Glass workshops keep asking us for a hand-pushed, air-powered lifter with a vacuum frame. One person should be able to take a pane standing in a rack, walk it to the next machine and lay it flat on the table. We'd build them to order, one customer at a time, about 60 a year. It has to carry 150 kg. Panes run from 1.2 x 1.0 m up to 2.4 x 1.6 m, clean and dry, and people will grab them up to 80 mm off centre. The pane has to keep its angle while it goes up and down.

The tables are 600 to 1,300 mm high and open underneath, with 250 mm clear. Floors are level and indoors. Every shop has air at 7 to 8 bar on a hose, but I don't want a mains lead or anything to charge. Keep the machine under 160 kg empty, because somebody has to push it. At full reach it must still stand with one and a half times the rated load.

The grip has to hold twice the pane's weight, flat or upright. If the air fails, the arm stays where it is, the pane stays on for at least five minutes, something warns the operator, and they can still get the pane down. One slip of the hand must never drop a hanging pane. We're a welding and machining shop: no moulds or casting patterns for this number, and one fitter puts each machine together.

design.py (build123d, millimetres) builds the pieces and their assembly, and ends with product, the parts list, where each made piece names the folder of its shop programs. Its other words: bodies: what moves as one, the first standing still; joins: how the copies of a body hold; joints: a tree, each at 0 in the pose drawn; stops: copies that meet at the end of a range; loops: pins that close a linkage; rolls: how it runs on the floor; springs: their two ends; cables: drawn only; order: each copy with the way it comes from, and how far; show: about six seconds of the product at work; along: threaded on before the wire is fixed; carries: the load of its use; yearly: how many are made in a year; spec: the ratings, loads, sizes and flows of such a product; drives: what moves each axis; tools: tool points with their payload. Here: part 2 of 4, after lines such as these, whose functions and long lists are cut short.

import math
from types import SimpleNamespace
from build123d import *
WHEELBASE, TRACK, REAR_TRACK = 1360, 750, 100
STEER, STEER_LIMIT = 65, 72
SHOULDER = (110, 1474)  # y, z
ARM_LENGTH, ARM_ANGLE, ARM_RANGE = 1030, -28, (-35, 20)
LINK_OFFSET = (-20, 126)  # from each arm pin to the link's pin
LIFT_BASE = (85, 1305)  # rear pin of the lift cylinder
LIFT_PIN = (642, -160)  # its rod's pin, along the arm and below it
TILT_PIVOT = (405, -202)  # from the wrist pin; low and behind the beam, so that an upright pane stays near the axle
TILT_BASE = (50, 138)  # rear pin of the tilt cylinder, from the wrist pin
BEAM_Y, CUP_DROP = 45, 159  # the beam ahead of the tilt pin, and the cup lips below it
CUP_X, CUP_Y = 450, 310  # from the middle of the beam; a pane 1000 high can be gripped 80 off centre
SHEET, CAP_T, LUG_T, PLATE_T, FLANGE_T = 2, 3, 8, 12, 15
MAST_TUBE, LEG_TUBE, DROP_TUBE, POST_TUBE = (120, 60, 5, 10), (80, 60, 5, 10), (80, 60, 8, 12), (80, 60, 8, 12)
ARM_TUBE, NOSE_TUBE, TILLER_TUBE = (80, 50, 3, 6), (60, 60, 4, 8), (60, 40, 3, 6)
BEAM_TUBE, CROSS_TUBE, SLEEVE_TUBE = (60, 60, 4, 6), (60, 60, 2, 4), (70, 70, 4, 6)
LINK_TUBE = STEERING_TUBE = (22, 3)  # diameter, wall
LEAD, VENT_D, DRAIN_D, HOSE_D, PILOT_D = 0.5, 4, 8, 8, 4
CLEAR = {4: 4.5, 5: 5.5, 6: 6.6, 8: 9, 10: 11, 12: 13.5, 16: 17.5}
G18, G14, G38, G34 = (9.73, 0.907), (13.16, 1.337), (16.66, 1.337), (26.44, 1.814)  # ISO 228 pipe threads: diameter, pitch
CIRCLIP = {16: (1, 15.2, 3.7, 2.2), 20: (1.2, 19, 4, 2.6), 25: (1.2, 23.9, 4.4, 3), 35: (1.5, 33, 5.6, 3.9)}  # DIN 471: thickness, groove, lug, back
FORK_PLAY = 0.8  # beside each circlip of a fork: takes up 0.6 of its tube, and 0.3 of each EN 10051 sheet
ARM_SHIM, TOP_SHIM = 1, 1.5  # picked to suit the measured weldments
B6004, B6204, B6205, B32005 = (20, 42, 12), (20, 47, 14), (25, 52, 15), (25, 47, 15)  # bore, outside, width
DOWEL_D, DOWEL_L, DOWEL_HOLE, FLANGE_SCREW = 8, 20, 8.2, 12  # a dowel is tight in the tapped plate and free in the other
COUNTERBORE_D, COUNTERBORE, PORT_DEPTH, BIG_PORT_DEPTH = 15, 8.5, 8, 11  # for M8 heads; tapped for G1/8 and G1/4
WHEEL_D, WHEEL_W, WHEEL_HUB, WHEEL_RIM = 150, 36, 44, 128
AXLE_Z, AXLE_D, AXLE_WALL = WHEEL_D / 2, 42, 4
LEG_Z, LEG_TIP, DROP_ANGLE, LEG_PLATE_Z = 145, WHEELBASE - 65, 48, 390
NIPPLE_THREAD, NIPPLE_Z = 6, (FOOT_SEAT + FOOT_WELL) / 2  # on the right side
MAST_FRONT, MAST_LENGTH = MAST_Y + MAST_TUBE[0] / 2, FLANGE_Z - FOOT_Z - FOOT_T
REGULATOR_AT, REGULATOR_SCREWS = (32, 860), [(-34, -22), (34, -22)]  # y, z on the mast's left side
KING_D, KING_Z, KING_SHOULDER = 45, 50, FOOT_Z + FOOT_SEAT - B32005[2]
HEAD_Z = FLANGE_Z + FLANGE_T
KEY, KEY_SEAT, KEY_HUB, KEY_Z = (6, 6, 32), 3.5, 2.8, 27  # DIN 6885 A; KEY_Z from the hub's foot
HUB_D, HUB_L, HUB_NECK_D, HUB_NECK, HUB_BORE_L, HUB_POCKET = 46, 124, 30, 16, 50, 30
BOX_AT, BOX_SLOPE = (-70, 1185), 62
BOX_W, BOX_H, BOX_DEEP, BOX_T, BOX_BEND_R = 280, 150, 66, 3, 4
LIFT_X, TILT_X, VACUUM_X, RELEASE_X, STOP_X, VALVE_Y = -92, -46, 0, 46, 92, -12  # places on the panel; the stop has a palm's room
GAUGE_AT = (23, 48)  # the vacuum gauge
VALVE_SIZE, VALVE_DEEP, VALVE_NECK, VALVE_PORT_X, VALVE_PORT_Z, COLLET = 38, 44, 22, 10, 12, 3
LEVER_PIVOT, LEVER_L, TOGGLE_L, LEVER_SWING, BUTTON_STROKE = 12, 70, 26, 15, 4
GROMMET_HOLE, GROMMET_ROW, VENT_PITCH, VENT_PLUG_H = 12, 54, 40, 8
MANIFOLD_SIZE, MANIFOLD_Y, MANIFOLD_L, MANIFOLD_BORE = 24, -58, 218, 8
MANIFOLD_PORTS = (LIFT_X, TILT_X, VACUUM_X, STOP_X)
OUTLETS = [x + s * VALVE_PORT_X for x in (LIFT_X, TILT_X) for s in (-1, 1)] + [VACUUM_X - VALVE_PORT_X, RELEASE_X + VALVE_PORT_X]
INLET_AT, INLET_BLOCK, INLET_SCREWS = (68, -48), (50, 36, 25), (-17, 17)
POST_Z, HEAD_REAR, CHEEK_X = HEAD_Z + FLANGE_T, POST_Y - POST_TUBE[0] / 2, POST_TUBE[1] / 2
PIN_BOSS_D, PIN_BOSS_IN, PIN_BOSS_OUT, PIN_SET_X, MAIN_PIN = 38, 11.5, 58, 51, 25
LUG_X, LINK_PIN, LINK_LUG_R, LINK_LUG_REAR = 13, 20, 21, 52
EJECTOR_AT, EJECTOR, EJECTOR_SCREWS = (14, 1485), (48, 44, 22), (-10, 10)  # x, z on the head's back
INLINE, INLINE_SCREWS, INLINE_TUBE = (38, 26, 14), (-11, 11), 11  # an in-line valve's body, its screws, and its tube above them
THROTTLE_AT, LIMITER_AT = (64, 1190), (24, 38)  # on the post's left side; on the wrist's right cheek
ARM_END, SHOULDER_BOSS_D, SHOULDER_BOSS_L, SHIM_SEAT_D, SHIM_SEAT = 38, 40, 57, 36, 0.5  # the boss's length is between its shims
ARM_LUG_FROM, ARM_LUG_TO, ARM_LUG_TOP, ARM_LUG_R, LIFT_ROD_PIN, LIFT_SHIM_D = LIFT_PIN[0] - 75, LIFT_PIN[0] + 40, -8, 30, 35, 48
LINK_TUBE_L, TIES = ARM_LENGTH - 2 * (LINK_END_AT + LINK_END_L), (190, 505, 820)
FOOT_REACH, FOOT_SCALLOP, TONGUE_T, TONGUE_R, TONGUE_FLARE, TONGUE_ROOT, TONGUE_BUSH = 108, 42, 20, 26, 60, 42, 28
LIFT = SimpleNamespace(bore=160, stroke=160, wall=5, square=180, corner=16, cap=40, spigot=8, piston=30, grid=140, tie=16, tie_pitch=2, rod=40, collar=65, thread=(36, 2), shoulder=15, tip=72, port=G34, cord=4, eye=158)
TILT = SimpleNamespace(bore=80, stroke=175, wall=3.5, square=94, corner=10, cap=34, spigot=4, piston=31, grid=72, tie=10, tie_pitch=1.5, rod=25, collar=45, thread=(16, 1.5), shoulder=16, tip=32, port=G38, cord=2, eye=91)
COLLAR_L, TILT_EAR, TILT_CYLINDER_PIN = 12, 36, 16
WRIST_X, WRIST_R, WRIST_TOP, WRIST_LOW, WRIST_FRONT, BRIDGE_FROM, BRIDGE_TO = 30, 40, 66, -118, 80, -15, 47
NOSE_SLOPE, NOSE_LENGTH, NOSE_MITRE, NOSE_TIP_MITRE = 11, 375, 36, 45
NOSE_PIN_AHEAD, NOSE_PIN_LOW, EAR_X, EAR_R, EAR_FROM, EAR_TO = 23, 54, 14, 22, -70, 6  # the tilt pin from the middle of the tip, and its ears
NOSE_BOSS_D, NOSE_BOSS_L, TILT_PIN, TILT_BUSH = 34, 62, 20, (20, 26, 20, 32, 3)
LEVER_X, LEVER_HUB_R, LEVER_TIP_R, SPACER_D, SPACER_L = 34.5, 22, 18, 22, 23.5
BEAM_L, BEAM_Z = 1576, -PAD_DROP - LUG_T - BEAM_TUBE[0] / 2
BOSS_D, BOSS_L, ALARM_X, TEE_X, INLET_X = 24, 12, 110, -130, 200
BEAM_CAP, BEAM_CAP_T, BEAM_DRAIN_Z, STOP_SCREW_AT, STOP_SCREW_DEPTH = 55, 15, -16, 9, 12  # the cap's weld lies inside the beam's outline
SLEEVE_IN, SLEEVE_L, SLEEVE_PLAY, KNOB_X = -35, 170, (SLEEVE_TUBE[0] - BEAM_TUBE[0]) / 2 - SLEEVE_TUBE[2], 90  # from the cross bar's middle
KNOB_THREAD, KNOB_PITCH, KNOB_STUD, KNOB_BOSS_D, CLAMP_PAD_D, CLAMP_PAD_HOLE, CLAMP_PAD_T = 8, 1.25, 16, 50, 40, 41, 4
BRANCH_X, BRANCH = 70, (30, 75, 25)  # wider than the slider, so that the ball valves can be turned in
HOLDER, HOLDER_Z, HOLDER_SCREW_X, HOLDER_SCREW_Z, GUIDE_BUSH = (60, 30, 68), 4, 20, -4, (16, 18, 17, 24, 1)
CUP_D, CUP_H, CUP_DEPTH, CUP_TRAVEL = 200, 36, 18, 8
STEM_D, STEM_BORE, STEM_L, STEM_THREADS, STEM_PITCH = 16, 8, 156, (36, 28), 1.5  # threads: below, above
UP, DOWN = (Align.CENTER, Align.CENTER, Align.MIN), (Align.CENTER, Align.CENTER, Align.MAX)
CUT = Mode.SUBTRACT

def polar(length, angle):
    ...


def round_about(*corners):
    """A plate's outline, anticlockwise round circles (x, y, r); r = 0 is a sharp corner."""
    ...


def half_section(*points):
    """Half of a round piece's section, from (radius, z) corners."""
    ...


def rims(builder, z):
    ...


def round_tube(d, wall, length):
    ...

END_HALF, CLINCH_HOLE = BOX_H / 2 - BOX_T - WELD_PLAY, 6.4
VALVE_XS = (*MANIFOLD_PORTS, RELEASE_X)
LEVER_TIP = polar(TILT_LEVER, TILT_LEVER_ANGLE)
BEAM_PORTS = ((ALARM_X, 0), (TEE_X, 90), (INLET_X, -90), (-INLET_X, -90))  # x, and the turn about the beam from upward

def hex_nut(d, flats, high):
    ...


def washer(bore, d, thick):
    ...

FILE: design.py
def circlip(d):
    thick, groove, lug, back = CIRCLIP[d]
    inner, ear = groove / 2, 0.9 * lug
    with BuildPart() as ring:
        with BuildSketch():
            with Locations((0, 0.2 * back)):
                Circle(inner + 0.8 * back)
            with Locations((0, -0.6 * inner)):
                Rectangle(3 * ear, inner + lug, align=(Align.CENTER, Align.MAX))
            Circle(inner + lug, mode=Mode.INTERSECT)
            Circle(inner, mode=CUT)
            Rectangle(ear, 2 * groove, align=(Align.CENTER, Align.MAX), mode=CUT)
            with Locations(*[(s * ear, -math.sqrt((inner + lug / 2) ** 2 - ear**2)) for s in (-1, 1)]):
                Circle(0.23 * lug, mode=CUT)
        extrude(amount=thick)
    return ring.part


def make_dowel():
    with BuildPart() as pin:
        Cylinder(DOWEL_D / 2, DOWEL_L, align=UP)
        chamfer(pin.edges().filter_by(GeomType.CIRCLE), 0.8)
    return pin.part


def set_screw(d, length):
    with BuildPart() as screw:
        Cylinder(d / 2, length, align=DOWN)
        chamfer(rims(screw, -length), 0.6)
        with BuildSketch():
            RegularPolygon(d / 4, 6, major_radius=False)
        extrude(amount=-d / 2, mode=CUT)
    return screw.part


def make_key():
    with BuildPart() as key:
        with BuildSketch():
            SlotOverall(KEY[2], KEY[0])
        extrude(amount=KEY[1])
        chamfer(key.faces().sort_by(Axis.Z)[0].edges() + key.faces().sort_by(Axis.Z)[-1].edges(), 0.3)
    return key.part


def make_clinch_nut():
    with BuildPart() as nut:
        Cylinder(8.7 / 2, 2, align=UP)
        Cylinder(CLINCH_HOLE / 2, 0.9, align=DOWN)
        Hole(5 / 2)
    return nut.part


def make_hub_plug():
    with BuildPart() as plug:
        Cylinder(HUB_POCKET / 2 + 3, 2, align=UP)
        fillet(rims(plug, 2), 1.5)
        Cylinder(HUB_POCKET / 2 + 0.04, 10, align=DOWN)
        Cylinder(HUB_POCKET / 2 - 1.5, 10, align=DOWN, mode=CUT)
    return plug.part


def make_star_knob():
    with BuildPart() as knob:
        with BuildSketch(Plane.XY.offset(13)) as star:
            Circle(20)
            with PolarLocations(22.5, 7):
                Circle(6, mode=CUT)
            fillet(star.vertices(), 2.5)
        extrude(amount=12)
        fillet(knob.faces().sort_by(Axis.Z)[-1].edges(), 1.5)
        Cylinder(7, 13, align=UP)
        Cylinder(KNOB_THREAD / 2, KNOB_STUD, align=DOWN)
        chamfer(rims(knob, -KNOB_STUD), 0.9)
    return knob.part


LINK_HOSES = [(*polar((LINK_TUBE[0] + d) / 2 + 0.3, a), d) for a, d in ((-62, PILOT_D), (-34, HOSE_D), (0, HOSE_D), (34, HOSE_D), (62, PILOT_D))]  # the tubes lie on the link


def make_cable_tie():
    def loop(grow):
        return round_about((0, 0, LINK_TUBE[0] / 2 + grow), *[(x, y, d / 2 + 0.3 + grow) for x, y, d in LINK_HOSES])

    with BuildPart() as tie:
        extrude(loop(1.3), 2.4, both=True)
        with Locations((-LINK_TUBE[0] / 2 - 3, 0)):
            Box(5, 8, 8)
        extrude(loop(0), 4, both=True, mode=CUT)
    return tie.part


# ---------------------------------------------------------------- Bought: bearings, bushes and wheels
def race(size):
    return size[0] / 2 + 0.16 * (size[1] - size[0])


def inner_ring(size):
    return round_tube(2 * race(size), race(size) - size[0] / 2, size[2])


def outer_ring(size):
    """With its balls and the seals, which lie back from the faces."""
    _, d, wide = size
    lip, rim = race(size) + 0.03, d / 2 - 0.14 * (d - size[0])
    with BuildPart() as ring:
        revolve(half_section((lip, 0.3), (rim, 0.3), (rim, 0), (d / 2, 0), (d / 2, wide), (rim, wide), (rim, wide - 0.3), (lip, wide - 0.3)), Axis.Z)
    return ring.part


TAPER_CUP_W, TAPER_RACE, TAPER_ANGLE, TAPER_ROLLERS = 11.5, 18.7, 16, 19


def make_taper_cup():
    with BuildPart() as cup:
        Cylinder(B32005[1] / 2, TAPER_CUP_W, align=UP)
        Cone(TAPER_RACE + 0.04, TAPER_RACE + 0.04 + TAPER_CUP_W * math.tan(math.radians(TAPER_ANGLE)), TAPER_CUP_W, align=UP, mode=CUT)
    return cup.part


def make_taper_cone():
    bore, _, wide = B32005
    with BuildPart() as cone:
        revolve(half_section((bore / 2, 0), (14.9, 0), (14.9, 2), (14.5, 2), (16.7, 12.2), (18.2, 12.2), (18.2, wide), (bore / 2, wide)), Axis.Z)
        with PolarLocations(18.15, TAPER_ROLLERS), Locations(Location((0, 0, 7.1), (0, TAPER_ANGLE - 2, 0))):
            Cone(2.32, 2.66, 9.8)
    return cone.part


V_RING_STRETCH, V_RING_PRESS = 0.04, 0.9


def make_v_ring():
    """Stretched on to the king pin; its lip presses on the underside of the mast's foot, z = 0."""
    r, bore = KING_D / 2, (1 - V_RING_STRETCH) * KING_D / 2
    with BuildPart() as ring:
        revolve(half_section((bore, -7), (r + 4, -7), (r + 4, -3.5), (r + 1.5, -3), (r + 5, -0.6), (r + 5, V_RING_PRESS), (r + 3.8, V_RING_PRESS), (bore, -2.5)), Axis.Z)
    return ring.part


NIPPLE_DEEP, NIPPLE_AF, NIPPLE_BODY, NIPPLE_BEAD, NIPPLE_H = 5.5, 7, 3, 6.5, 10.5  # DIN 71412 A


def make_grease_nipple():
    with BuildPart() as nipple:
        Cylinder(NIPPLE_THREAD / 2, NIPPLE_DEEP, align=DOWN)
        chamfer(rims(nipple, -NIPPLE_DEEP), 0.6)
        with BuildSketch():
            RegularPolygon(NIPPLE_AF / 2, 6, major_radius=False, rotation=30)
        extrude(amount=NIPPLE_BODY)
        head = (0, 0), (3, 0), (2.45, 1.4), (2.45, 2.8), (NIPPLE_BEAD / 2, 3.8), (NIPPLE_BEAD / 2, 4.9), (1.6, 7.5), (0, 7.5)
        revolve(half_section(*[(r, NIPPLE_BODY + z) for r, z in head]), Axis.Z)
        with Locations((0, 0, NIPPLE_H)):
            Cylinder(1, 1, mode=CUT)
            with Locations((0, 0, -0.9)):
                Sphere(0.9)  # the ball that closes it
        with Locations((0, 0, NIPPLE_BODY)):
            Cylinder(1.25, NIPPLE_DEEP + NIPPLE_BODY, align=DOWN, mode=CUT)
    return nipple.part


def flanged_bush(size):
    bore, d, length, flange, thick = size
    with BuildPart() as bush:
        Cylinder(flange / 2, thick, align=UP)
        Cylinder(d / 2, length - thick, align=DOWN)
        Hole(bore / 2)
        chamfer([rims(bush, thick - length)[-1], rims(bush, thick)[0]], 0.3)
    return bush.part


def make_guide_bush():
    bore, *rest = GUIDE_BUSH
    return flanged_bush((bore + 0.08, *rest))  # E10 once pressed in


def make_wheel_centre():
    boss, inside = B6204[1] / 2 + 5, WHEEL_RIM / 2 - 5
    with BuildPart() as centre:
        Cylinder(WHEEL_RIM / 2, WHEEL_W)
        Cylinder(inside, WHEEL_W, mode=CUT)
        Cylinder(inside + 1, 5)
        with PolarLocations((inside + boss) / 2, 6):
            Box(inside - boss + 2, 4, 0.6 * WHEEL_W)
        Cylinder(boss, WHEEL_HUB - 1)
        with Locations(Pos(Z=WHEEL_HUB / 2), Location((0, 0, -WHEEL_HUB / 2), (180, 0, 0))):
            CounterBoreHole(B6204[1] / 2 - 3, B6204[1] / 2, B6204[2])
    return centre.part


def make_wheel_tread():
    with BuildPart() as tread:
        Cylinder(WHEEL_D / 2, WHEEL_W)
        fillet(tread.edges().filter_by(GeomType.CIRCLE), 8)
        Hole(WHEEL_RIM / 2)
    return tread.part


def make_wheel_sleeve():
    """Both inner rings, and the spacer between them."""
    with BuildPart() as rings:
        Cylinder(race(B6204), WHEEL_HUB)
        Hole(B6204[0] / 2)
    return rings.part


# ---------------------------------------------------------------- Bought: rod ends and cylinders
def rod_end(size, thread, flats=0):
    """Ball centre at the origin, bore along y, shank toward -z; with flats, the shank is tapped."""
    _, _, wide, eye, ball, reach, deep = size
    root = (ball + eye) / 4
    with BuildPart() as body:
        Cylinder(eye / 2, wide, rotation=(90, 0, 0))
        fillet(body.edges().filter_by(GeomType.CIRCLE), 0.15 * wide)
        with Locations((0, 0, -reach)):
            Cylinder((0.92 * flats or thread) / 2, reach - root, align=UP)
        if flats:
            with BuildSketch(Plane.XY.offset(-reach)):
                RegularPolygon(flats / 2, 6, major_radius=False)
            extrude(amount=thread / 2)
            with Locations((0, 0, -reach)):
                Cylinder(thread / 2, deep, align=UP, mode=CUT)
        else:
            chamfer(rims(body, -reach), 1)
        Sphere(ball / 2 + 0.03, rotation=(90, 0, 0), mode=CUT)
    return body.part


def rod_end_ball(size):
    bore, wide, _, _, ball, _, _ = size
    with BuildPart() as inner:
        Sphere(ball / 2)
        Cylinder(ball, wide, mode=Mode.INTERSECT)
        Hole(bore / 2)
    return inner.part


def body_length(c):
    return 2 * (c.cap + c.spigot) + c.piston + c.stroke


def cylinder_cap(c):
    """Outer face on z = 0, with the barrel's spigot, its O-ring groove, the cushion chamber and the port."""
    groove = c.cap + c.spigot / 2
    with BuildPart() as cap:
        with BuildSketch():
            RectangleRounded(c.square, c.square, c.corner)
            with GridLocations(c.grid, c.grid, 2, 2):
                Circle(c.tie / 2, mode=CUT)
        extrude(amount=c.cap)
        Cylinder(c.bore / 2, c.cap + c.spigot, align=UP)
        revolve(half_section(*[(c.bore / 2 - r * c.cord, groove + z * c.cord / 2) for r, z in ((1, -1), (-1, -1), (-1, 1), (1, 1))]), Axis.Z, mode=CUT)
        with Locations((0, 0, c.cap / 4)):
            Cylinder(0.7 * c.rod, c.cap, align=UP, mode=CUT)
        with Locations(Location((c.square / 2, 0, c.cap / 2), (0, 90, 0))):
            Cylinder(c.port[0] / 2, 0.6 * c.port[0], align=DOWN, mode=CUT)
            Cylinder(0.25 * c.port[0], c.square / 2, align=DOWN, mode=CUT)
            with Locations((0, 0.28 * c.square)):  # cushion needle
                Cylinder(4, 3, align=DOWN, mode=CUT)
                Cylinder(2.5, 3, align=DOWN)
    return cap.part


def cylinder_head(c):
    with BuildPart() as head:
        add(cylinder_cap(c))
        Cylinder(c.collar / 2, COLLAR_L, align=DOWN)
        chamfer(rims(head, -COLLAR_L), 1.5)
        Hole(c.rod / 2 + 3)
    return head.part


def cylinder_gland(c):
    """Rod bush with the rod seal and wiper."""
    return washer(c.rod + 0.1, c.rod + 6, COLLAR_L + c.cap / 4)


def cylinder_barrel(c):
    return round_tube(c.bore + 2 * c.wall, c.wall, body_length(c) - 2 * c.cap)


def tie_rod(c):
    """From the tapped rear cap to its nut on the head."""
    with BuildPart() as rod:
        Cylinder(c.tie / 2, body_length(c) - c.cap / 2, align=DOWN)
        add(hex_nut(c.tie / 2, 1.5 * c.tie, 0.6 * c.tie))
        Cylinder(c.tie / 2, 0.7 * c.tie, align=UP)
    return rod.part


def o_ring(d, cord):
    with BuildPart() as ring:
        Torus((d - cord) / 2, cord / 2 - 0.02)
    return ring.part


def piston(c):
    """Its rear face is on z = 0; two grooves take the seals, with the wear band between them."""
    with BuildPart() as disc:
        Cylinder(c.bore / 2 - 0.1, c.piston, align=UP)
        for z in (0.2 * c.piston, 0.8 * c.piston):
            revolve(half_section(*[(c.bore / 2 - r * c.cord, z + k * c.cord / 2) for r, k in ((1, -1), (-1, -1), (-1, 1), (1, 1))]), Axis.Z, mode=CUT)
        Hole(0.35 * c.rod)
    return disc.part


def piston_rod(c):
    shoulder = body_length(c) - c.cap - c.spigot + c.shoulder
    with BuildPart() as rod:
        Cylinder(0.35 * c.rod, c.piston, align=UP)
        Cylinder(0.6 * c.rod, c.cap / 2, align=DOWN)  # cushion spear
        with Locations((0, 0, c.piston)):
            Cylinder(c.rod / 2, shoulder - c.piston, align=UP)
        with Locations((0, 0, shoulder)):
            Cylinder(c.thread[0] / 2, c.tip, align=UP)
        chamfer(rims(rod, shoulder + c.tip), 1)
    return rod.part


def make_tilt_cap():
    with BuildPart() as cap:
        add(cylinder_cap(TILT))
        with BuildSketch(Plane.XZ):
            add(round_about((0, -TILT_EAR, TILT_CYLINDER_PIN), (22, 0, 0), (-22, 0, 0)))
            with Locations((0, -TILT_EAR)):
                Circle(TILT_CYLINDER_PIN / 2, mode=CUT)
        extrude(amount=LUG_X - 0.5, both=True)
    return cap.part


# ---------------------------------------------------------------- Bought: fittings, valves, gauges and cups
FITTING_H, ELBOW_H, ELBOW_REACH, HOSE_IN, ORIFICE, STUD_HEX = 21, 15.5, 23.5, 14, 5.6, 5.5
HOSE_BORE, TUBE_IN = HOSE_D / 2 + 0.1, {HOSE_D: HOSE_IN, PILOT_D: 11}


def stud(thread, length=6):
    """A fitting's hexagon, seated on z = 0, and its thread."""
    with BuildPart() as body:
        with BuildSketch():
            RegularPolygon(max(thread[0] + 3, 14) / 2, 6, major_radius=False)
        extrude(amount=STUD_HEX)
        Cylinder(thread[0] / 2, length, align=DOWN)
        chamfer(rims(body, -length), 0.6)
    return body.part


def straight_fitting(thread):
    with BuildPart() as fitting:
        add(stud(thread))
        Cylinder(6.8, FITTING_H - COLLET, align=UP)
        Cylinder(5.8, FITTING_H, align=UP)
        with Locations((0, 0, FITTING_H)):
            CounterBoreHole(ORIFICE / 2, HOSE_BORE, HOSE_IN)
    return fitting.part


def angled_fitting(thread, sides=(1,)):
    """An elbow, or with two sides a tee."""
    with BuildPart() as fitting:
        add(stud(thread))
        Cylinder(6.8, ELBOW_H + 4, align=UP)
        fillet(rims(fitting, ELBOW_H + 4), 2)
        arms = [Location((0, 0, ELBOW_H), (0, 90 * side, 0)) for side in sides]
        with Locations(*arms):
            Cylinder(7.2, ELBOW_REACH - COLLET, align=UP)
            Cylinder(5.8, ELBOW_REACH, align=UP)
            with Locations((0, 0, ELBOW_REACH)):
                Cylinder(HOSE_BORE, HOSE_IN, align=DOWN, mode=CUT)
                Cylinder(ORIFICE / 2, ELBOW_REACH, align=DOWN, mode=CUT)
        with Locations((0, 0, ELBOW_H + 1)):
            Cylinder(ORIFICE / 2 + 0.3, 2 * ELBOW_H, align=DOWN, mode=CUT)
    return fitting.part


UPPER_H, PILOT_Y, LOCK_H, SENSOR_H, SOCKET_DEPTH = 32, 4.5, 42, 28, 9  # a second row of ports; a pair of pilot ports; a tapped outlet
SENSOR_D, BREATHER_H = 24, 4
ADJUSTER_D, ADJUSTER_L, ADJUSTER_NUT_AF, ADJUSTER_NUT_T = 5, 9, 8, 4
RELEASE_BAR = 1.1  # in the lift cylinder, this just carries the empty arm at its lowest


def banjo(thread, d, high, *ports):
    """A screw-in body whose push-in ports (y, z, tube) all face +x."""
    with BuildPart() as body:
        add(stud(thread, 8))
        Cylinder(d / 2, high, align=UP)
        fillet(rims(body, high), 1.5)
        for y, z, tube in ports:
            with Locations(Location((ELBOW_REACH, y, z), (0, 90, 0))):
                Cylinder(tube / 2 + 1.8, ELBOW_REACH, align=DOWN)
                with Locations((0, 0, -COLLET)):
                    Cylinder(0.75 * tube + 1.2, ELBOW_REACH - COLLET, align=DOWN)
                Cylinder(tube / 2 + 0.1, TUBE_IN[tube], align=DOWN, mode=CUT)
    return body.part


def make_twin_elbow():
    with BuildPart() as elbow:
        add(banjo(G14, 15, UPPER_H + 9, (0, ELBOW_H, HOSE_D), (0, UPPER_H, HOSE_D)))
        with Locations(*[Location((0, 0, z), (0, 90, 0)) for z in (ELBOW_H, UPPER_H)]):
            Cylinder(ORIFICE / 2, ELBOW_REACH, align=UP, mode=CUT)
        with Locations((0, 0, UPPER_H + 4)):
            Cylinder(ORIFICE / 2 + 0.6, 2 * UPPER_H, align=DOWN, mode=CUT)
    return elbow.part


def lock_valve(*pilots):
    """Screws into a cylinder's port: a pilot-operated check valve and a throttle, with a button on top that opens it by hand."""
    with BuildPart() as valve:
        add(banjo(G38, 19, LOCK_H, (0, ELBOW_H, HOSE_D), *pilots))
        Cylinder(6, LOCK_H + 3, align=UP)
        Cylinder(3, LOCK_H + 7, align=UP)
        with Locations(Location((0, 0, ELBOW_H), (0, 90, 0))):
            Cylinder(ORIFICE / 2, ELBOW_REACH, align=UP, mode=CUT)
        with Locations((0, 0, ELBOW_H + 4)):
            Cylinder(ORIFICE / 2 + 0.6, 2 * ELBOW_H, align=DOWN, mode=CUT)
    return valve.part


def adjuster():
    """A valve's setting screw and its lock nut."""
    with BuildPart() as screw:
        with BuildSketch():
            RegularPolygon(ADJUSTER_NUT_AF / 2, 6, major_radius=False)
        extrude(amount=ADJUSTER_NUT_T)
        Cylinder(ADJUSTER_D / 2, ADJUSTER_L, align=UP)
    return screw.part


def make_load_sensor():
    """Between the lift cylinder and its lock valve; passes a pilot signal only while the cylinder carries no more than the empty arm."""
    with BuildPart() as sensor:
        add(banjo(G38, SENSOR_D, SENSOR_H, *[(y, ELBOW_H - 2, PILOT_D) for y in (-PILOT_Y, PILOT_Y)]))
        with Locations(Location((1 - SENSOR_D / 2, 0, ELBOW_H - 2), (0, -90, 0))):
            add(adjuster())
        with Locations((0, 0, SENSOR_H)):
            CounterBoreHole(4, G38[0] / 2, SOCKET_DEPTH)
    return sensor.part


def make_reducer():
    with BuildPart() as bush:
        add(stud(G34, 12))
        with Locations((0, 0, STUD_HEX)):
            CounterBoreHole(5, G38[0] / 2, SOCKET_DEPTH)
    return bush.part


def make_breather():
    """Its throttle makes the air on the lift's rod side a buffer."""
    with BuildPart() as breather:
        add(stud(G34, 12))
        with Locations((0, 0, STUD_HEX)):
            Cone(12, 9, BREATHER_H, align=UP)  # sintered element
            Cylinder(8, 20, align=DOWN, mode=CUT)
        with Locations((0, 0, STUD_HEX + BREATHER_H)):
            add(adjuster())
    return breather.part


CHECK_L, GRIP_VALVE, GRIP_PILOT_X, GAUGE_FITTING_L = 30, (64, 24, 24), 22, 26
GRIP_H, GRIP_PILOT_Z = STUD_HEX + GRIP_VALVE[2], [STUD_HEX + GRIP_VALVE[2] / 2 + s * PILOT_Y for s in (-1, 1)]


def make_check_valve():
    with BuildPart() as valve:
        add(stud(G14, 8))
        Cylinder(7.5, CHECK_L, align=UP)
        with BuildSketch(Plane.XY.offset(CHECK_L)):
            RegularPolygon(8.5, 6, major_radius=False)
        extrude(amount=-14)
        with Locations((0, 0, CHECK_L)):
            CounterBoreHole(3.5, G14[0] / 2, SOCKET_DEPTH)
    return valve.part


def make_grip_valve():
    """Screws into the reserve, with the cups' outlet opposite, both pilots toward +y and the vent's filter toward -y."""
    with BuildPart() as valve:
        add(stud(G14, 8))
        with Locations((0, 0, STUD_HEX)):
            Box(*GRIP_VALVE, align=UP)
        with Locations((0, 0, GRIP_H)):
            CounterBoreHole(3.5, G14[0] / 2, SOCKET_DEPTH)  # the spool stands open to the reserve
        with Locations(*[Location((GRIP_PILOT_X, GRIP_VALVE[1] / 2 + COLLET, z), (-90, 0, 0)) for z in GRIP_PILOT_Z]):
            Cylinder(PILOT_D / 2 + 2, COLLET, align=DOWN)
            Cylinder(PILOT_D / 2 + 0.1, TUBE_IN[PILOT_D], align=DOWN, mode=CUT)
        with Locations(Location((-GRIP_PILOT_X, -GRIP_VALVE[1] / 2, STUD_HEX + GRIP_VALVE[2] / 2), (90, 0, 0))):
            Cone(7, 5, 10, align=UP)
    return valve.part


def make_vacuum_alarm():
    with BuildPart() as alarm:
        with BuildSketch(Plane.XY.offset(STUD_HEX)):
            RectangleRounded(40, 56, 5)
        extrude(amount=26)
        with Locations((0, 10, STUD_HEX + 26)), PolarLocations(7, 6):
            Cylinder(1.5, 2, align=DOWN, mode=CUT)  # sounder
        with Locations((0, -16, STUD_HEX + 26)):
            Cylinder(4, 2, align=UP)  # test button
        add(stud(G14, 7))
    return alarm.part


def make_gauge_fitting():
    """Screws on to the gauge's stud, and clamps the panel."""
    with BuildPart() as fitting:
        with BuildSketch():
            RegularPolygon(9, 6, major_radius=False)
        extrude(amount=13)
        Cylinder(PILOT_D / 2 + 2.5, GAUGE_FITTING_L, align=UP)
        Cylinder(G14[0] / 2, BIG_PORT_DEPTH, align=UP, mode=CUT)
        with Locations((0, 0, GAUGE_FITTING_L)):
            CounterBoreHole(1.25, PILOT_D / 2 + 0.1, TUBE_IN[PILOT_D])
    return fitting.part


VALVE_TOP, VALVE_LOW = VALVE_Y + VALVE_SIZE / 2 + COLLET, VALVE_Y - VALVE_SIZE / 2 - COLLET


def make_stem_adaptor():
    """Screws into the manifold; its stem plugs into a valve's collet."""
    with BuildPart() as adaptor:
        add(stud(G18))
        Cylinder(HOSE_D / 2, VALVE_LOW + HOSE_IN - MANIFOLD_Y - MANIFOLD_SIZE / 2, align=UP)
        chamfer(adaptor.edges().sort_by(Axis.Z)[-1], LEAD)
        Hole(ORIFICE / 2)
    return adaptor.part


def make_gallery_plug():
    with BuildPart() as plug:
        Cylinder(G18[0] / 2, 6, align=DOWN)
        Cylinder(7, 2, align=UP)
        with BuildSketch(Plane.XY.offset(2)):
            RegularPolygon(2.5, 6, major_radius=False)
        extrude(amount=-4, mode=CUT)
    return plug.part


BALL_VALVE_L, BALL_VALVE_AT = 33, 12  # past its seat; the ball's centre


def make_ball_valve():
    """Screws in along -z; the handle's stem points along +x."""
    with BuildPart() as valve:
        add(stud(G14, 9))
        Cylinder(9.5, BALL_VALVE_L, align=UP)
        with BuildSketch(Plane.XY.offset(BALL_VALVE_L)):
            RegularPolygon(10, 6, major_radius=False)
        extrude(amount=-11)
        with Locations(Location((0, 0, BALL_VALVE_AT), (0, 90, 0))):
            Cylinder(5, 16.7, align=UP)
            Cylinder(2.6, 17, align=UP, mode=CUT)
            Sphere(5.75, mode=CUT)
        with Locations((0, 0, BALL_VALVE_L)):
            CounterBoreHole(4, G14[0] / 2, 9)
    return valve.part


def make_ball_valve_handle():
    with BuildPart() as handle:
        Sphere(5.6)
        Cylinder(2.5, 18, align=UP)
        Cylinder(4, 20, rotation=(0, 90, 0), mode=CUT)
        with BuildSketch(Plane.XY.offset(17)):
            Circle(5)
            SlotOverall(24, 5.5)
        extrude(amount=10)
        fillet(handle.faces().sort_by(Axis.Z)[-1].edges(), 0.8)
    return handle.part


COUPLER_PLUG, COUPLER_AT, COUPLER_L = 40, 18, 58


def make_coupler_plug():
    with BuildPart() as plug:
        add(stud(G14, 8))
        Cylinder(6.5, COUPLER_AT, align=UP)
        Cylinder(5, COUPLER_PLUG, align=UP)
        with Locations((0, 0, COUPLER_AT + 8)):
            Torus(5.9, 1.5, mode=CUT)  # the socket's balls latch here
        Hole(3.6)
    return plug.part


def make_coupler_socket():
    with BuildPart() as socket:
        revolve(half_section((5, 0), (12, 0), (12, 20), (10.5, 21), (10.5, 36), (8, 39), (8, COUPLER_L), (5.6, COUPLER_L), (5.6, 40), (3.6, 40), (3.6, COUPLER_PLUG - COUPLER_AT), (5, COUPLER_PLUG - COUPLER_AT)), Axis.Z)
        with Locations((0, 0, 8)):
            Torus(5.9, 1.45)
    return socket.part


def panel_valve(ports, recess):
    """Its shoulder seats under the panel, on z = 0; ports are (x, side, tube) push-in collets on the faces toward +y and -y."""
    with BuildPart() as valve:
        Box(VALVE_SIZE, VALVE_SIZE, VALVE_DEEP, align=DOWN)
        fillet(valve.edges().filter_by(Axis.Z), 2)
        Cylinder(VALVE_NECK / 2, LEVER_PIVOT + 4, align=UP)
        for x, side, tube in ports:
            with Locations(Location((x, side * (VALVE_SIZE / 2 + COLLET), -VALVE_PORT_Z), (-90 * side, 0, 0))):
                Cylinder(tube / 2 + 2, COLLET, align=DOWN)
                Cylinder(tube / 2 + 0.1, TUBE_IN[tube], align=DOWN, mode=CUT)
        with Locations((-9, 0, -VALVE_DEEP), (9, 0, -VALVE_DEEP)):  # exhaust silencers
            Cone(3, 5, 7, align=DOWN)
        add(recess, mode=CUT)
    return valve.part


def lever_valve(tube):
    with BuildPart() as recess:
        with Locations((0, 0, LEVER_PIVOT)):
            Sphere(7.1)
            with BuildSketch(Plane.YZ):
                Polygon((-2, LEVER_PIVOT), (2, LEVER_PIVOT), (7, LEVER_PIVOT + 10), (-7, LEVER_PIVOT + 10), align=None)
        extrude(amount=3.2, both=True)
    return panel_valve(((-VALVE_PORT_X, 1, tube), (VALVE_PORT_X, 1, tube), (0, -1, HOSE_D)), recess.part)


def make_valve_lever():
    with BuildPart() as lever:
        Sphere(7)
        Cylinder(3, LEVER_L - 30, align=UP)
        with Locations((0, 0, LEVER_L)):
            Cone(5, 8, 34, align=DOWN)
        fillet(rims(lever, LEVER_L), 5)
    return lever.part


def make_valve_toggle():
    with BuildPart() as toggle:
        Sphere(7)
        Cylinder(3, TOGGLE_L - 10, align=UP)
        with Locations((0, 0, TOGGLE_L)):
            Box(14, 6.5, 12, align=DOWN)
        fillet(toggle.faces().sort_by(Axis.Z)[-1].edges(), 2)
    return toggle.part


def button_valve(ports):
    with BuildPart() as recess:
        Cylinder(7.1, 8 + BUTTON_STROKE, align=UP)
        Cylinder(5.1, 2 * LEVER_PIVOT, align=UP)
    return panel_valve(ports, recess.part)


BUTTON_Z, BUTTON_D, BUTTON_H = LEVER_PIVOT + 5 + BUTTON_STROKE, 20, 6


def make_button():
    with BuildPart() as button:
        with Locations((0, 0, BUTTON_STROKE)):
            Cylinder(7, 8, align=UP)
            Cylinder(5, LEVER_PIVOT + 6, align=UP)
        with Locations((0, 0, BUTTON_Z)):
            Cylinder(BUTTON_D / 2, BUTTON_H, align=UP)
        fillet(button.edges().sort_by(Axis.Z)[-1], 1)
    return button.part


def make_stop_mushroom():
    with BuildPart() as mushroom:
        Cylinder(20, 2 * BUTTON_H, align=UP)
        fillet(rims(mushroom, 2 * BUTTON_H), 7)
        Cylinder(BUTTON_D / 2, BUTTON_H, align=UP, mode=CUT)
    return mushroom.part


def make_bezel():
    with BuildPart() as ring:
        Cylinder(15, 7, align=UP)
        chamfer(rims(ring, 7), 1.5)
        Hole(VALVE_NECK / 2)
    return ring.part


def make_grommet():
    with BuildPart() as grommet:
        with Locations((0, 0, -1.5)):
            Cylinder(GROMMET_HOLE / 2 + 2, 3)
        fillet(grommet.edges().sort_by(Axis.Z)[0], 1.5)
        Cylinder(GROMMET_HOLE / 2, BOX_T, align=UP)
        with Locations((0, 0, BOX_T)):
            Cone(GROMMET_HOLE / 2 + 0.7, GROMMET_HOLE / 2 - 0.5, 4, align=UP)  # the tapered lip leads it into its hole
        Hole(HOSE_BORE)
    return grommet.part


def make_vent_plug():
    """Snaps into the box's back; the exhaust leaves sideways under its dome, and dust stays out."""
    with BuildPart() as plug:
        Cylinder(GROMMET_HOLE / 2 + 2, VENT_PLUG_H, align=DOWN)
        fillet(rims(plug, -VENT_PLUG_H), 3)
        Cylinder(GROMMET_HOLE / 2, BOX_T, align=UP)
        with Locations((0, 0, BOX_T)):
            Cone(GROMMET_HOLE / 2 + 0.4, GROMMET_HOLE / 2 - 0.5, 3, align=UP)
        with Locations((0, 0, 2 - VENT_PLUG_H)):
            Cylinder(GROMMET_HOLE / 2 - 1.5, 2 * VENT_PLUG_H, align=UP, mode=CUT)
        with Locations(Location((0, 0, -3), (0, 90, 0)), Location((0, 0, -3), (90, 0, 0))):
            Hole(3 / 2)
    return plug.part


def inline_valve(knob):
    """A throttle or a small regulator; its screws are on the x axis, and its tube runs above them."""
    long, wide, thick = INLINE
    with BuildPart() as valve:
        with Locations((0, INLINE_TUBE + thick / 2 + 1, 0)):
            Box(long, wide, thick, align=(Align.CENTER, Align.MAX, Align.MIN))
        fillet(valve.edges().filter_by(Axis.X), 2)
        with Locations(*[Location((s * (long / 2 + COLLET), INLINE_TUBE, thick / 2), (0, 90 * s, 0)) for s in (-1, 1)]):
            Cylinder(6, COLLET, align=DOWN)
            CounterBoreHole(ORIFICE / 2, HOSE_BORE, HOSE_IN, long / 2 + COLLET)
        with Locations((0, INLINE_TUBE, thick)):
            Cylinder(5, knob, align=UP)
        with Locations(*[(x, 0) for x in INLINE_SCREWS]):
            Hole(CLEAR[4] / 2)
    return valve.part


EJECTOR_PORT_X, EJECTOR_PORT_Z, SILENCER_X = 13, 7, -37


def make_ejector():
    """Venturi with check valve and filter; supply and gauge port below, vacuum above, silencer on the left."""
    wide, high, thick = EJECTOR
    with BuildPart() as ejector:
        Box(wide, high, thick, align=UP)
        with Locations((SILENCER_X, 0, thick / 2 + 2)):
            Cylinder(10, 52, rotation=(90, 0, 0))
            Cylinder(6, 16, rotation=(0, 90, 0), align=UP)
        for x, s, tube in ((-EJECTOR_PORT_X, -1, HOSE_D), (EJECTOR_PORT_X, -1, PILOT_D), (EJECTOR_PORT_X, 1, HOSE_D)):
            with Locations(Location((x, s * (high / 2 + COLLET), EJECTOR_PORT_Z), (-90 * s, 0, 0))):
                Cylinder(tube / 2 + 2, COLLET, align=DOWN)
                Cylinder(tube / 2 + 0.1, TUBE_IN[tube], align=DOWN, mode=CUT)
        with Locations(*[(0, y) for y in EJECTOR_SCREWS]):
            Hole(CLEAR[5] / 2)
    return ejector.part


REGULATOR, REGULATOR_OFF = 40, 26  # its square body, and the axis off the mast
BOWL_THREAD, BOWL_IN = (32, 1.5), 6
BOWL_SEAT = Location((0, BOWL_IN - 28, REGULATOR_OFF), (90, 0, 0))

def make_regulator():
    """Bracket on z = 0, ports along x, knob toward +y."""
    half = REGULATOR / 2
    with BuildPart() as body:
        with Locations((0, 0, REGULATOR_OFF)):
            Box(REGULATOR, REGULATOR, REGULATOR)
            chamfer(body.edges().filter_by(Axis.Y), 4)
            Cylinder(17, 32, rotation=(-90, 0, 0), align=UP)
            Cylinder(14, 62, rotation=(-90, 0, 0), align=UP)
            Cylinder(18.5, 28, rotation=(90, 0, 0), align=UP)
        fillet(body.edges().sort_by(Axis.Y)[-1], 3)
        Box(26, 30, 7, align=UP)
        with BuildSketch():
            with Locations((0, REGULATOR_SCREWS[0][1])):
                RectangleRounded(84, 18, 4)
            with Locations(*REGULATOR_SCREWS):
                Circle(CLEAR[5] / 2, mode=CUT)
        extrude(amount=2)
        with Locations(*[Location((s * half, 0, REGULATOR_OFF), (0, 90 * s, 0)) for s in (-1, 1)]):
            CounterBoreHole(3, G14[0] / 2, 9, half)
        with Locations(BOWL_SEAT):
            Cylinder(BOWL_THREAD[0] / 2, BOWL_IN, align=UP, mode=CUT)
        with Locations((0, 0, REGULATOR_OFF + half)):
            CounterBoreHole(1.5, G18[0] / 2, 8, half)
    return body.part


def make_filter_bowl():
    with BuildPart() as bowl:
        Cylinder(BOWL_THREAD[0] / 2, 55, align=UP)
        fillet(rims(bowl, 55), 12)
        offset(amount=-2, openings=bowl.faces().sort_by(Axis.Z)[0])
        with Locations((0, 0, 54)):
            Cylinder(3.5, 12, align=UP)  # drain
    return bowl.part


GAUGE_FACE = 26


def gauge_case(d, thread, length):
    with BuildPart() as case:
        add(stud(thread, length))
        with Locations((0, 0, 5.5)):
            Cylinder(d / 2, GAUGE_FACE - 1, align=UP)
        fillet([rims(case, z)[-1] for z in (5.5, GAUGE_FACE + 4.5)], 1)
        with Locations((0, 0, GAUGE_FACE)):
            Cylinder(d / 2 - 2, 5, align=UP, mode=CUT)
            Cylinder(2.5, 1.5, align=UP)
        with BuildSketch(Plane.XY.offset(GAUGE_FACE + 1)):  # pointer
            Polygon((-1.2, -4), (1.2, -4), (0.3, 0.36 * d), (-0.3, 0.36 * d), align=None, rotation=-50)
        extrude(amount=0.5)
    return case.part


def gauge_dial(d):
    with BuildPart() as dial:
        with BuildSketch():
            Circle(d / 2 - 2)
            Circle(2.5, mode=CUT)
            with PolarLocations(0.37 * d, 11, -45, 270, endpoint=True):
                Rectangle(0.08 * d, 0.6, mode=CUT)
        extrude(amount=0.5)
    return dial.part


CUP_PLATE_R, CUP_PLATE_Z = 94, 12


def make_cup_plate():
    """The lip's plane is z = 0."""
    with BuildPart() as plate:
        with BuildSketch(Plane.XZ):
            with BuildLine():
                Polyline((18, CUP_H - 4), (16, CUP_H), (0, CUP_H), (0, CUP_PLATE_Z), (CUP_PLATE_R, CUP_PLATE_Z), (CUP_PLATE_R, CUP_PLATE_Z + 8))
                RadiusArc((18, CUP_H - 4), (CUP_PLATE_R, CUP_PLATE_Z + 8), 350)
            make_face()
        revolve(axis=Axis.Z)
        with Locations((0, 0, CUP_H)):
            CounterBoreHole(STEM_BORE / 2, STEM_D / 2, CUP_DEPTH + 3)
    return plate.part


def make_cup_lip():
    rim = CUP_D / 2
    with BuildPart() as lip:
        with BuildSketch(Plane.XZ) as section:
            Polygon((6, 8), (rim - 20, 8), (rim - 4, 0), (rim, 0), (rim, CUP_PLATE_Z + 8), (CUP_PLATE_R, CUP_PLATE_Z + 8), (CUP_PLATE_R, CUP_PLATE_Z), (6, CUP_PLATE_Z), align=None)
            fillet(section.vertices().sort_by_distance((rim, CUP_H))[0], 5)
        revolve(axis=Axis.Z)
    return lip.part


# ---------------------------------------------------------------- Frames of the links, as they stand
def along(y, z, angle):
    """z runs along a line in the middle plane, x is its upper side, y is the product's x."""
    c, s = polar(1, angle)
    return Plane((0, y, z), x_dir=(0, -s, c), z_dir=(0, c, s)).location


def side(x):
    """A plate in the y-z plane, its first face at x."""
    return Plane.YZ.offset(x).location


def pair(inner, thick):
    """Two such plates, left and right, with their inner faces at -inner and inner."""
    return side(-inner - thick), side(inner)


def outward(x):
    """Two places on the x axis that face away from each other."""
    return Location((-x, 0, 0), (0, -90, 0)), Location((x, 0, 0), (0, 90, 0))


def spot(frame, x=0, y=0, z=0):
    return list((frame * Pos(x, y, z)).position)


def way(frame, x=0, y=0, z=0):
    return list(((frame * Pos(x, y, z)).position - frame.position).normalized())


def between(a, b):
    reach = b.position - a.position
    return along(a.position.Y, a.position.Z, math.degrees(math.atan2(reach.Z, reach.Y))), reach.length


FLIP, ACROSS = Rot(180, 0, 0), Rot(0, 90, 0)
STEERING = Rot(0, 0, STEER)
HUB = STEERING * Pos(Z=HEAD_Z)
BOX = STEERING * Pos(0, *BOX_AT) * Rot(BOX_SLOPE, 0, 0)
PANEL = BOX * Pos(Z=BOX_DEEP)
VALVES = [PANEL * Pos(x, VALVE_Y) for x in VALVE_XS]
LEVER_VALVES, STOP_VALVE, RELEASE_VALVE = VALVES[:3], VALVES[3], VALVES[4]
VACUUM_GAUGE = PANEL * Pos(*GAUGE_AT, SHEET)
GAUGE_FITTING = PANEL * Pos(*GAUGE_AT) * FLIP
MANIFOLD = PANEL * Pos(0, MANIFOLD_Y, -MANIFOLD_SIZE / 2)
MANIFOLD_STEMS = [MANIFOLD * Location((x, MANIFOLD_SIZE / 2, 0), (-90, 0, 0)) for x in MANIFOLD_PORTS]
GALLERY_ENDS = [MANIFOLD * end for end in outward(MANIFOLD_L / 2)]
INLET = BOX * Pos(*INLET_AT, -INLET_BLOCK[2] / 2)
INLET_FITTING = INLET * Location((0, INLET_BLOCK[1] / 2, 0), (-90, 0, 0))
SHUT_OFF = INLET * Location((0, -INLET_BLOCK[1] / 2, 0), (90, 0, 180))
COUPLER = SHUT_OFF * Pos(Z=BALL_VALVE_L)
REGULATOR_SEAT = Plane((-MAST_TUBE[1] / 2, *REGULATOR_AT), x_dir=(0, -1, 0), z_dir=(-1, 0, 0)).location
REGULATOR_ELBOWS = [REGULATOR_SEAT * Location((s * REGULATOR / 2, 0, REGULATOR_OFF), (0, 90 * s, 90)) for s in (-1, 1)]
REGULATOR_GAUGE = REGULATOR_SEAT * Pos(Z=REGULATOR_OFF + REGULATOR / 2)
LEG_JOINT = Plane.XZ.offset(-MAST_FRONT).location * Pos(Y=LEG_PLATE_Z)
EJECTOR_SEAT = Plane.XZ.offset(-HEAD_REAR).location * Pos(*EJECTOR_AT)
THROTTLE = Plane((-CHEEK_X, *THROTTLE_AT), x_dir=(0, -1, 0), z_dir=(-1, 0, 0)).location
HEAD = Pos(0, *SHOULDER)
HOUSINGS = [HEAD * side(-CHEEK_X - PLATE_T), HEAD * side(CHEEK_X + PLATE_T) * FLIP]
ARM = HEAD * Rot(ARM_ANGLE, 0, 0)
ARM_AXIS = along(*SHOULDER, ARM_ANGLE)
WRIST = Pos((ARM * Pos(Y=ARM_LENGTH)).position)
ARM_BEARINGS = [HEAD * at for at in outward(SHOULDER_BOSS_L / 2 + ARM_SHIM)]
LINK_TOP, LINK_LOW = HEAD * Pos(0, *LINK_OFFSET), WRIST * Pos(0, *LINK_OFFSET)
LINK, _ = between(LINK_TOP, LINK_LOW)
LINK_ENDS = [LINK * FLIP, LINK * Pos(Z=ARM_LENGTH)]
LIMITER = WRIST * side(WRIST_X + LUG_T) * Pos(*LIMITER_AT)
FRAME = WRIST * Pos(0, *TILT_PIVOT)
NOSE = along(FRAME.position.Y, FRAME.position.Z, -NOSE_SLOPE) * Pos(NOSE_PIN_LOW, 0, -NOSE_LENGTH - NOSE_PIN_AHEAD)
NOSE_TIP = NOSE * Location((0, 0, NOSE_LENGTH), (0, NOSE_TIP_MITRE, 0))
LIFT_REAR, LIFT_FRONT = Pos(0, *LIFT_BASE), ARM * Pos(0, *LIFT_PIN)
TILT_REAR, TILT_FRONT = WRIST * Pos(0, *TILT_BASE), FRAME * Pos(0, *LEVER_TIP)
LIFT_AXIS, LIFT_SPAN = between(LIFT_REAR, LIFT_FRONT)
TILT_AXIS, TILT_SPAN = between(TILT_REAR, TILT_FRONT)
LIFT_BODY, TILT_BODY = LIFT_AXIS * Pos(Z=FOOT_REACH + PLATE_T) * Rot(0, 0, 90), TILT_AXIS * Pos(Z=TILT_EAR)  # the lift's ports face right, the tilt's up
LIFT_OUT = LIFT_SPAN - FOOT_REACH - PLATE_T - body_length(LIFT) - LIFT.eye  # the rods' extensions
TILT_OUT = TILT_SPAN - TILT_EAR - body_length(TILT) - TILT.eye
LIFT_PISTON, TILT_PISTON = LIFT_BODY * Pos(Z=LIFT.cap + LIFT.spigot + LIFT_OUT), TILT_BODY * Pos(Z=TILT.cap + TILT.spigot + TILT_OUT)
LIFT_PORTS, TILT_PORTS = ([body * Location((c.square / 2, 0, z), (0, 90, 0)) for z in (c.cap / 2, body_length(c) - c.cap / 2)] for body, c in ((LIFT_BODY, LIFT), (TILT_BODY, TILT)))
SENSOR = LIFT_PORTS[0] * Pos(Z=STUD_HEX) * Rot(0, 0, -70)
LIFT_LOCK = LIFT_PORTS[0] * Pos(Z=STUD_HEX + SENSOR_H) * Rot(0, 0, 110)
TILT_LOCKS = [port * Rot(0, 0, turn) for port, turn in zip(TILT_PORTS, (90, 0))]
BEAM = FRAME * Pos(0, BEAM_Y, BEAM_Z)
BEAM_ENDS = [BEAM * Rot(0, 0, turn) * side(BEAM_L / 2) for turn in (180, 0)]
PORTS = [BEAM * Location((x, 0, 0), (turn, 0, 0)) * Pos(Z=BEAM_TUBE[0] / 2) for x, turn in BEAM_PORTS]
ALARM, GRIP, TANK_CHECK, TANK_PLUG = [port * Pos(Z=BOSS_L) for port in PORTS]
TEE, TANK_ELBOW = GRIP * Pos(Z=GRIP_H) * Rot(0, 0, 90), TANK_CHECK * Pos(Z=CHECK_L) * Rot(0, 0, -90)
DRAINS = [TANK_PLUG, *[end * Pos(0, BEAM_DRAIN_Z, BEAM_CAP_T) for end in BEAM_ENDS]]
BARS = [BEAM * Rot(0, 0, turn) * Pos(CUP_X, 0, 0) for turn in (180, 0)]  # left and right; x points outward
SLIDERS = [bar * Pos(Z=-SLEEVE_PLAY) for bar in BARS]
CLAMP_PADS = [bar * Pos(KNOB_X, 0, -BEAM_TUBE[0] / 2) for bar in BARS]
KNOBS = [pad * Pos(Z=-CLAMP_PAD_T - KNOB_STUD) * FLIP for pad in CLAMP_PADS]
BRANCHES = [slider * Pos(BRANCH_X, 0, (SLEEVE_TUBE[0] + BRANCH[2]) / 2) for slider in SLIDERS]
BRANCH_INLETS = [branch * Location((-BRANCH[0] / 2, 0, 0), (0, -90, 0)) for branch in BRANCHES]
CUP_VALVES = [branch * Rot(0, 0, turn) * Plane((0, BRANCH[1] / 2, 0), x_dir=(0, 0, 1), z_dir=(0, 1, 0)).location for branch in BRANCHES for turn in (0, 180)]
BALL_VALVES = [*CUP_VALVES, SHUT_OFF]
CROSS_ARMS = [bar * Rot(0, 0, turn) for bar in BARS for turn in (0, 180)]  # y points to the cup
HOLDERS = [arm * Pos(0, CUP_Y, HOLDER_Z) for arm in CROSS_ARMS]
GUIDE_ENDS = [holder * turn * Pos(Z=HOLDER[2] / 2) for holder in HOLDERS for turn in (FLIP, Pos())]
CUPS = [arm * Pos(0, CUP_Y, -CUP_DROP - BEAM_Z) for arm in CROSS_ARMS]
STEM_ELBOWS = [cup * Pos(Z=CUP_H - CUP_DEPTH + STEM_L) * Rot(0, 0, -90) for cup in CUPS]
WHEELS = [*[Pos(0, WHEELBASE, AXLE_Z) * at for at in outward(TRACK / 2)], *[STEERING * Pos(Z=AXLE_Z) * at for at in outward(REAR_TRACK / 2)]]
PIVOTS = {  # each clipped pin: its place, diameter and half its grip
    "lift base": (LIFT_REAR, MAIN_PIN, PIN_BOSS_OUT),
    "wrist": (WRIST, MAIN_PIN, WRIST_X + LUG_T),
    "link top": (LINK_TOP, LINK_PIN, LUG_X + LUG_T),
    "link low": (LINK_LOW, LINK_PIN, LUG_X + LUG_T),
    "tilt": (FRAME, TILT_PIN, LEVER_X + LUG_T),
    "tilt base": (TILT_REAR, TILT_CYLINDER_PIN, LUG_X + LUG_T),
    "tilt rod": (TILT_FRONT, TILT_CYLINDER_PIN, LEVER_X + LUG_T),
    "lift rod": (LIFT_FRONT, LIFT_ROD_PIN, ARM_TUBE[1] / 2 + LUG_T),
}


def clips(d):
    return [frame * at for frame, size, half in PIVOTS.values() if size == d for at in outward(half + FORK_PLAY)]


def cap_ends(frame, c):
    return frame, frame * Pos(Z=body_length(c)) * FLIP


def corners(c):
    return [Pos(x * c.grid / 2, y * c.grid / 2) for x in (-1, 1) for y in (-1, 1)]


def each(places, piece):
    return [place * piece for place in places]


# ---------------------------------------------------------------- Tubes
BEND_R, PILOT_R, COIL_R, COIL_PITCH = 27, 14, 27, 19
GAUGE_BOW = [(15, 18, 1300), (-10, -35, 1380)]  # the gauge tube's slack above the tiller hub, for steering from lock to lock
TILT_BOW = [(-30, 75, 40), (60, 75, 130)]  # the rod-side tube's slack on the right of the tilt cylinder, for the whole lift
PALE, BLUE, RED = "#e8dcc8 plastic", "#1f6fa8 plastic", "#e02a20 plastic"
WORLD = Pos()


def on(body, frame, x=0, y=0, z=0, r=400):
    """A corner of a tube's run, rounded to r or to what its legs allow."""
    return body, Vector(spot(frame, x, y, z)), r


def hose(finish, *run, d=HOSE_D):
    legs = [b[1] - a[1] for a, b in zip(run, run[1:])]
    turns = [math.radians(a.get_angle(b)) for a, b in zip(legs, legs[1:])]
    least = [0, *(min(r, PILOT_R if d == PILOT_D else BEND_R) * math.tan(t / 2) for (_, _, r), t in zip(run[1:], turns)), 0]
    through = [(run[0][0], run[0][1], legs[0])]
    for k, turn in enumerate(turns):
        (body, at, r), come, go = run[k + 1], legs[k].normalized(), legs[k + 1].normalized()
        reach = min(r * math.tan(turn / 2), *(legs[k + i].length * least[k + 1] / (least[k + 1] + least[k + 2 * i]) for i in (0, 1)))
        if (at - come * reach - through[-1][1]).length > 1:
            through.append((body, at - come * reach, come))
        if turn > 1.2:
            through.append((body, at + (go - come).normalized() * reach * math.tan(turn / 4), come + go))
        through.append((body, at + go * reach, go))
    if (run[-1][1] - through[-1][1]).length > 1:
        through.append((run[-1][0], run[-1][1], legs[-1]))
    return {"d": d, "finish": finish, "through": [[body, [round(v, 2) for v in at], [round(v, 4) for v in heading.normalized()]] for body, at, heading in through]}


def plugged(body, frame, lead, x=0, y=0, z=0, axis=(0, 0, 1), d=HOSE_D):
    """A tube's end in the collet at x, y, z, and the corner that lies lead in front of it."""
    at, out = Vector(x, y, z), Vector(axis)
    return [on(body, frame, *(at - out * (TUBE_IN[d] - 1))), on(body, frame, *(at + out * lead), r=max(PILOT_R if d == PILOT_D else BEND_R, 0.6 * lead))]


def in_fitting(body, frame, lead):
    return plugged(body, frame, lead, z=FITTING_H)


def in_elbow(body, frame, lead, end=1, z=ELBOW_H):
    return plugged(body, frame, lead, end * ELBOW_REACH, 0, z, (end, 0, 0))


def in_pilot(body, frame, lead, line, z=UPPER_H):
    return plugged(body, frame, lead, ELBOW_REACH, line * PILOT_Y, z, (1, 0, 0), PILOT_D)


def in_line(body, frame, lead, end):
    return plugged(body, frame, lead, end * (INLINE[0] / 2 + COLLET), INLINE_TUBE, INLINE[2] / 2, (end, 0, 0))


def in_ejector(lead, x, end, d=HOSE_D):
    return plugged("chassis", EJECTOR_SEAT, lead, x * EJECTOR_PORT_X, end * (EJECTOR[1] / 2 + COLLET), EJECTOR_PORT_Z, (0, end, 0), d)


def in_valve(x, lead, d=HOSE_D):
    return plugged("steering", PANEL, lead, x, VALVE_TOP, -VALVE_PORT_Z, (0, 1, 0), d)


def out_of_box(x, lead, d=HOSE_D):
    return [*in_valve(x, GROMMET_ROW - VALVE_TOP, d), on("steering", BOX, x, GROMMET_ROW, -lead, PILOT_R if d == PILOT_D else BEND_R)]


def over_the_link(k):
    """From the arch over the head, under the ties, to where the tube leaves the link."""
    up, across, _ = LINK_HOSES[k]
    return [on("link", LINK, up + 20, across * 2 + (12 if k > 2 else -14), 25), on("link", LINK, up, across, TIES[0] - 45, 300), on("link", LINK, up, across, TIES[-1] + 30, 90), on("link", LINK, up + (26 if k else 48), across + (10 if k else -6), TIES[-1] + 85, 90)]


def to_grip_valve(k):
    """A pilot tube from the link's end, down the wrist's right side and under the nose."""
    step = 6 * k
    return [on("wrist", WRIST, 82 + step, -75, 215 - 14 * step), on("wrist", WRIST, 82 + step, 0, -50), on("wrist", WRIST, 55 + step, 170, -150 - step), on("wrist", WRIST, -70 + step, 270, -170 - step),
            *plugged("frame", GRIP, 55 - step, GRIP_PILOT_X, GRIP_VALVE[1] / 2 + COLLET, GRIP_PILOT_Z[k], (0, 1, 0), PILOT_D)[::-1]]


def coil(body, frame, stations, start, hand):
    """A recoil hose whose axis runs through the stations (x, y, z), six corners a turn."""
    line = Edge.make_spline([Vector(at) for at in stations]) if len(stations) > 2 else Edge.make_line(*stations)
    count = 6 * round(line.length / COIL_PITCH)
    corners = []
    for k in range(count + 1):
        ahead = line % (k / count)
        flat = Vector(0, 0, 1).cross(ahead).normalized()
        u, v = polar(COIL_R / math.cos(math.pi / 6), start + hand * 60 * k)
        corners.append(on(body, frame, *(line @ (k / count) + flat * u + ahead.cross(flat) * v)))
    return corners


COIL_Z = SLEEVE_TUBE[0] / 2 + COIL_R + HOSE_D / 2 + 1
BAR_NAMES = ("left bar", "right bar")
CUP_NAMES = ("left rear cup", "left front cup", "right front cup", "right rear cup")


def tubes():
    fixed = lambda x, y, z, r=400: on("chassis", WORLD, x, y, z, r)
    pilot = lambda *run: hose(PALE, *run, d=PILOT_D)
    return [
        # Shop air: coupling, shut-off, filter-regulator; from there to the stop valve and to the ejector
        hose("#8a2a24 plastic", on("steering", COUPLER, z=COUPLER_AT + 42), on("steering", COUPLER, z=130), fixed(215, -90, 640), fixed(235, -100, 380), fixed(60, -90, 195), fixed(-150, -35, 130), fixed(-275, 175, 5), fixed(-410, 460, 5), fixed(-590, 715, 5), fixed(-930, 1020, 5), fixed(-1250, 1235, 5), d=10),
        hose(PALE, *in_fitting("steering", INLET_FITTING, 95), fixed(40, -8, 1290), fixed(-55, 2, 1290), fixed(-85, 55, 1190), fixed(-85, 135, 980), fixed(-56, 125, 935), *in_elbow("chassis", REGULATOR_ELBOWS[0], 40)[::-1]),
        hose(PALE, *in_elbow("chassis", REGULATOR_ELBOWS[1], 50, z=UPPER_H), fixed(-82, 20, 1090), fixed(-66, 18, 1236, 40), fixed(38, 19, 1236), *out_of_box(STOP_X, 40)[::-1]),
        hose(PALE, *in_elbow("chassis", REGULATOR_ELBOWS[1], 50), fixed(-74, 45, 1090), fixed(-68, 34, 1230), fixed(-10, 18, 1350), *in_ejector(60, -1, -1)[::-1]),
        # Lift: the raising line through the throttle, and the lowering pilot, both under the cylinder to its lock valve
        hose(PALE, *out_of_box(OUTLETS[0], 55), *in_line("chassis", THROTTLE, 70, 1)[::-1]),
        hose(PALE, *in_line("chassis", THROTTLE, 28, -1), fixed(-84, 112, 1140), fixed(-100, 175, 1075), on("lift barrel", LIFT_BODY, 40, 150, 95), *in_elbow("lift barrel", LIFT_LOCK, 110)[::-1]),
        hose(PALE, *out_of_box(OUTLETS[1], 36), fixed(-50, 0, 1165), fixed(-58, 88, 1146), fixed(-105, 150, 1055), on("lift barrel", LIFT_BODY, 45, 168, 100), *in_elbow("lift barrel", LIFT_LOCK, 125, z=UPPER_H)[::-1]),
        # Tilt: over the head and along the link, to the rod side directly and to the cap side through the limiter; the lock valves pilot each other
        hose(BLUE, *out_of_box(OUTLETS[2], 40), fixed(-42, -28, 1300), fixed(-72, 2, 1375), fixed(-37, -2, 1490), fixed(-36, 22, 1560), fixed(-34, 40, 1640), *over_the_link(1), on("wrist", WRIST, 45, -30, 180), *[on("tilt barrel", TILT_BODY, *at) for at in TILT_BOW], *in_elbow("tilt barrel", TILT_LOCKS[1], 80)[::-1]),
        hose(BLUE, *out_of_box(OUTLETS[3], 40), fixed(-28, -22, 1300), fixed(-60, -2, 1375), fixed(-27, -4, 1490), fixed(-27, 18, 1560), fixed(-25, 36, 1646), *over_the_link(2), on("wrist", WRIST, 50, -75, 150), *in_line("wrist", LIMITER, 70, -1)[::-1]),
        hose(BLUE, *in_line("wrist", LIMITER, 32, 1), on("wrist", WRIST, 110, 85, 90), *in_elbow("tilt barrel", TILT_LOCKS[0], 75)[::-1]),
        *[pilot(*in_pilot("tilt barrel", TILT_LOCKS[0], 24 - 5 * line, line), on("tilt barrel", TILT_BODY, TILT.square / 2 + UPPER_H, 40 - 5 * line, 100), *in_pilot("tilt barrel", TILT_LOCKS[1], 40, -line)[::-1]) for line in (-1, 1)],
        # Grip and release signals
        pilot(*out_of_box(OUTLETS[4], 20, PILOT_D), fixed(10, -26, 1320), fixed(-46, 18, 1400), fixed(-48, 10, 1500), fixed(-44, 44, 1630), *over_the_link(0), *to_grip_valve(0)),
        pilot(*in_valve(VACUUM_X + VALVE_PORT_X, 20, PILOT_D), *in_valve(RELEASE_X - VALVE_PORT_X, 20, PILOT_D)[::-1]),
        pilot(*out_of_box(OUTLETS[5], 20, PILOT_D), fixed(40, -2, 1262), fixed(60, 8, 1320), fixed(66, 25, 1375), *in_pilot("lift barrel", SENSOR, 90, 1, ELBOW_H - 2)[::-1]),
        pilot(*in_pilot("lift barrel", SENSOR, 110, -1, ELBOW_H - 2), fixed(80, 50, 1400), fixed(62, 20, 1520), fixed(44, 40, 1630), *over_the_link(4), *to_grip_valve(1)),
        # Vacuum: the gauge, the reserve, both cross bars, the cups
        pilot(*plugged("steering", GAUGE_FITTING, 8, z=GAUGE_FITTING_L, d=PILOT_D), on("steering", BOX, GAUGE_AT[0], GROMMET_ROW, 14), on("steering", BOX, GAUGE_AT[0], GROMMET_ROW, -20, PILOT_R),
              *[fixed(*at) for at in GAUGE_BOW], *in_ejector(30, 1, -1, PILOT_D)[::-1]),
        hose(PALE, *in_ejector(130, 1, 1), *over_the_link(3), on("wrist", WRIST, 68, -80, 130), on("wrist", WRIST, 70, 20, -30), on("wrist", WRIST, 45, 200, -95), on("wrist", WRIST, 55, 300, -115), on("frame", BEAM, 150, 40, 130), *in_elbow("frame", TANK_ELBOW, 90)[::-1]),
        hose(RED, *in_elbow("frame", TEE, 45), *coil("frame", BEAM, [(-150, 0, COIL_Z), (-430, 0, COIL_Z)], 60, 1)[:-3], *in_fitting(BAR_NAMES[0], BRANCH_INLETS[0], 30)[::-1]),
        hose(RED, *in_elbow("frame", TEE, 36, -1), *coil("frame", BEAM, [(-85, -108, -20), (20, -96, 0), (130, -80, 36), (250, -14, COIL_Z), (430, 0, COIL_Z)], -90, -1)[:-1], *in_fitting(BAR_NAMES[1], BRANCH_INLETS[1], 30)[::-1]),
        *[hose(PALE, *in_fitting(BAR_NAMES[k // 2], CUP_VALVES[k] * Pos(Z=BALL_VALVE_L), 60), *in_elbow(CUP_NAMES[k], STEM_ELBOWS[k], 90)[::-1]) for k in range(4)],
    ]


# ---------------------------------------------------------------- Pieces
YELLOW, LEG_BLUE, BLACK = "#dba512 paint", "#1c3ea6 paint", "black paint"
S235, S355, DC01, C45, ALU, PROFILE = "mild steel S235", "structural steel S355", "steel DC01", "steel C45", "aluminium 6061-T6", "aluminium 6063-T6"
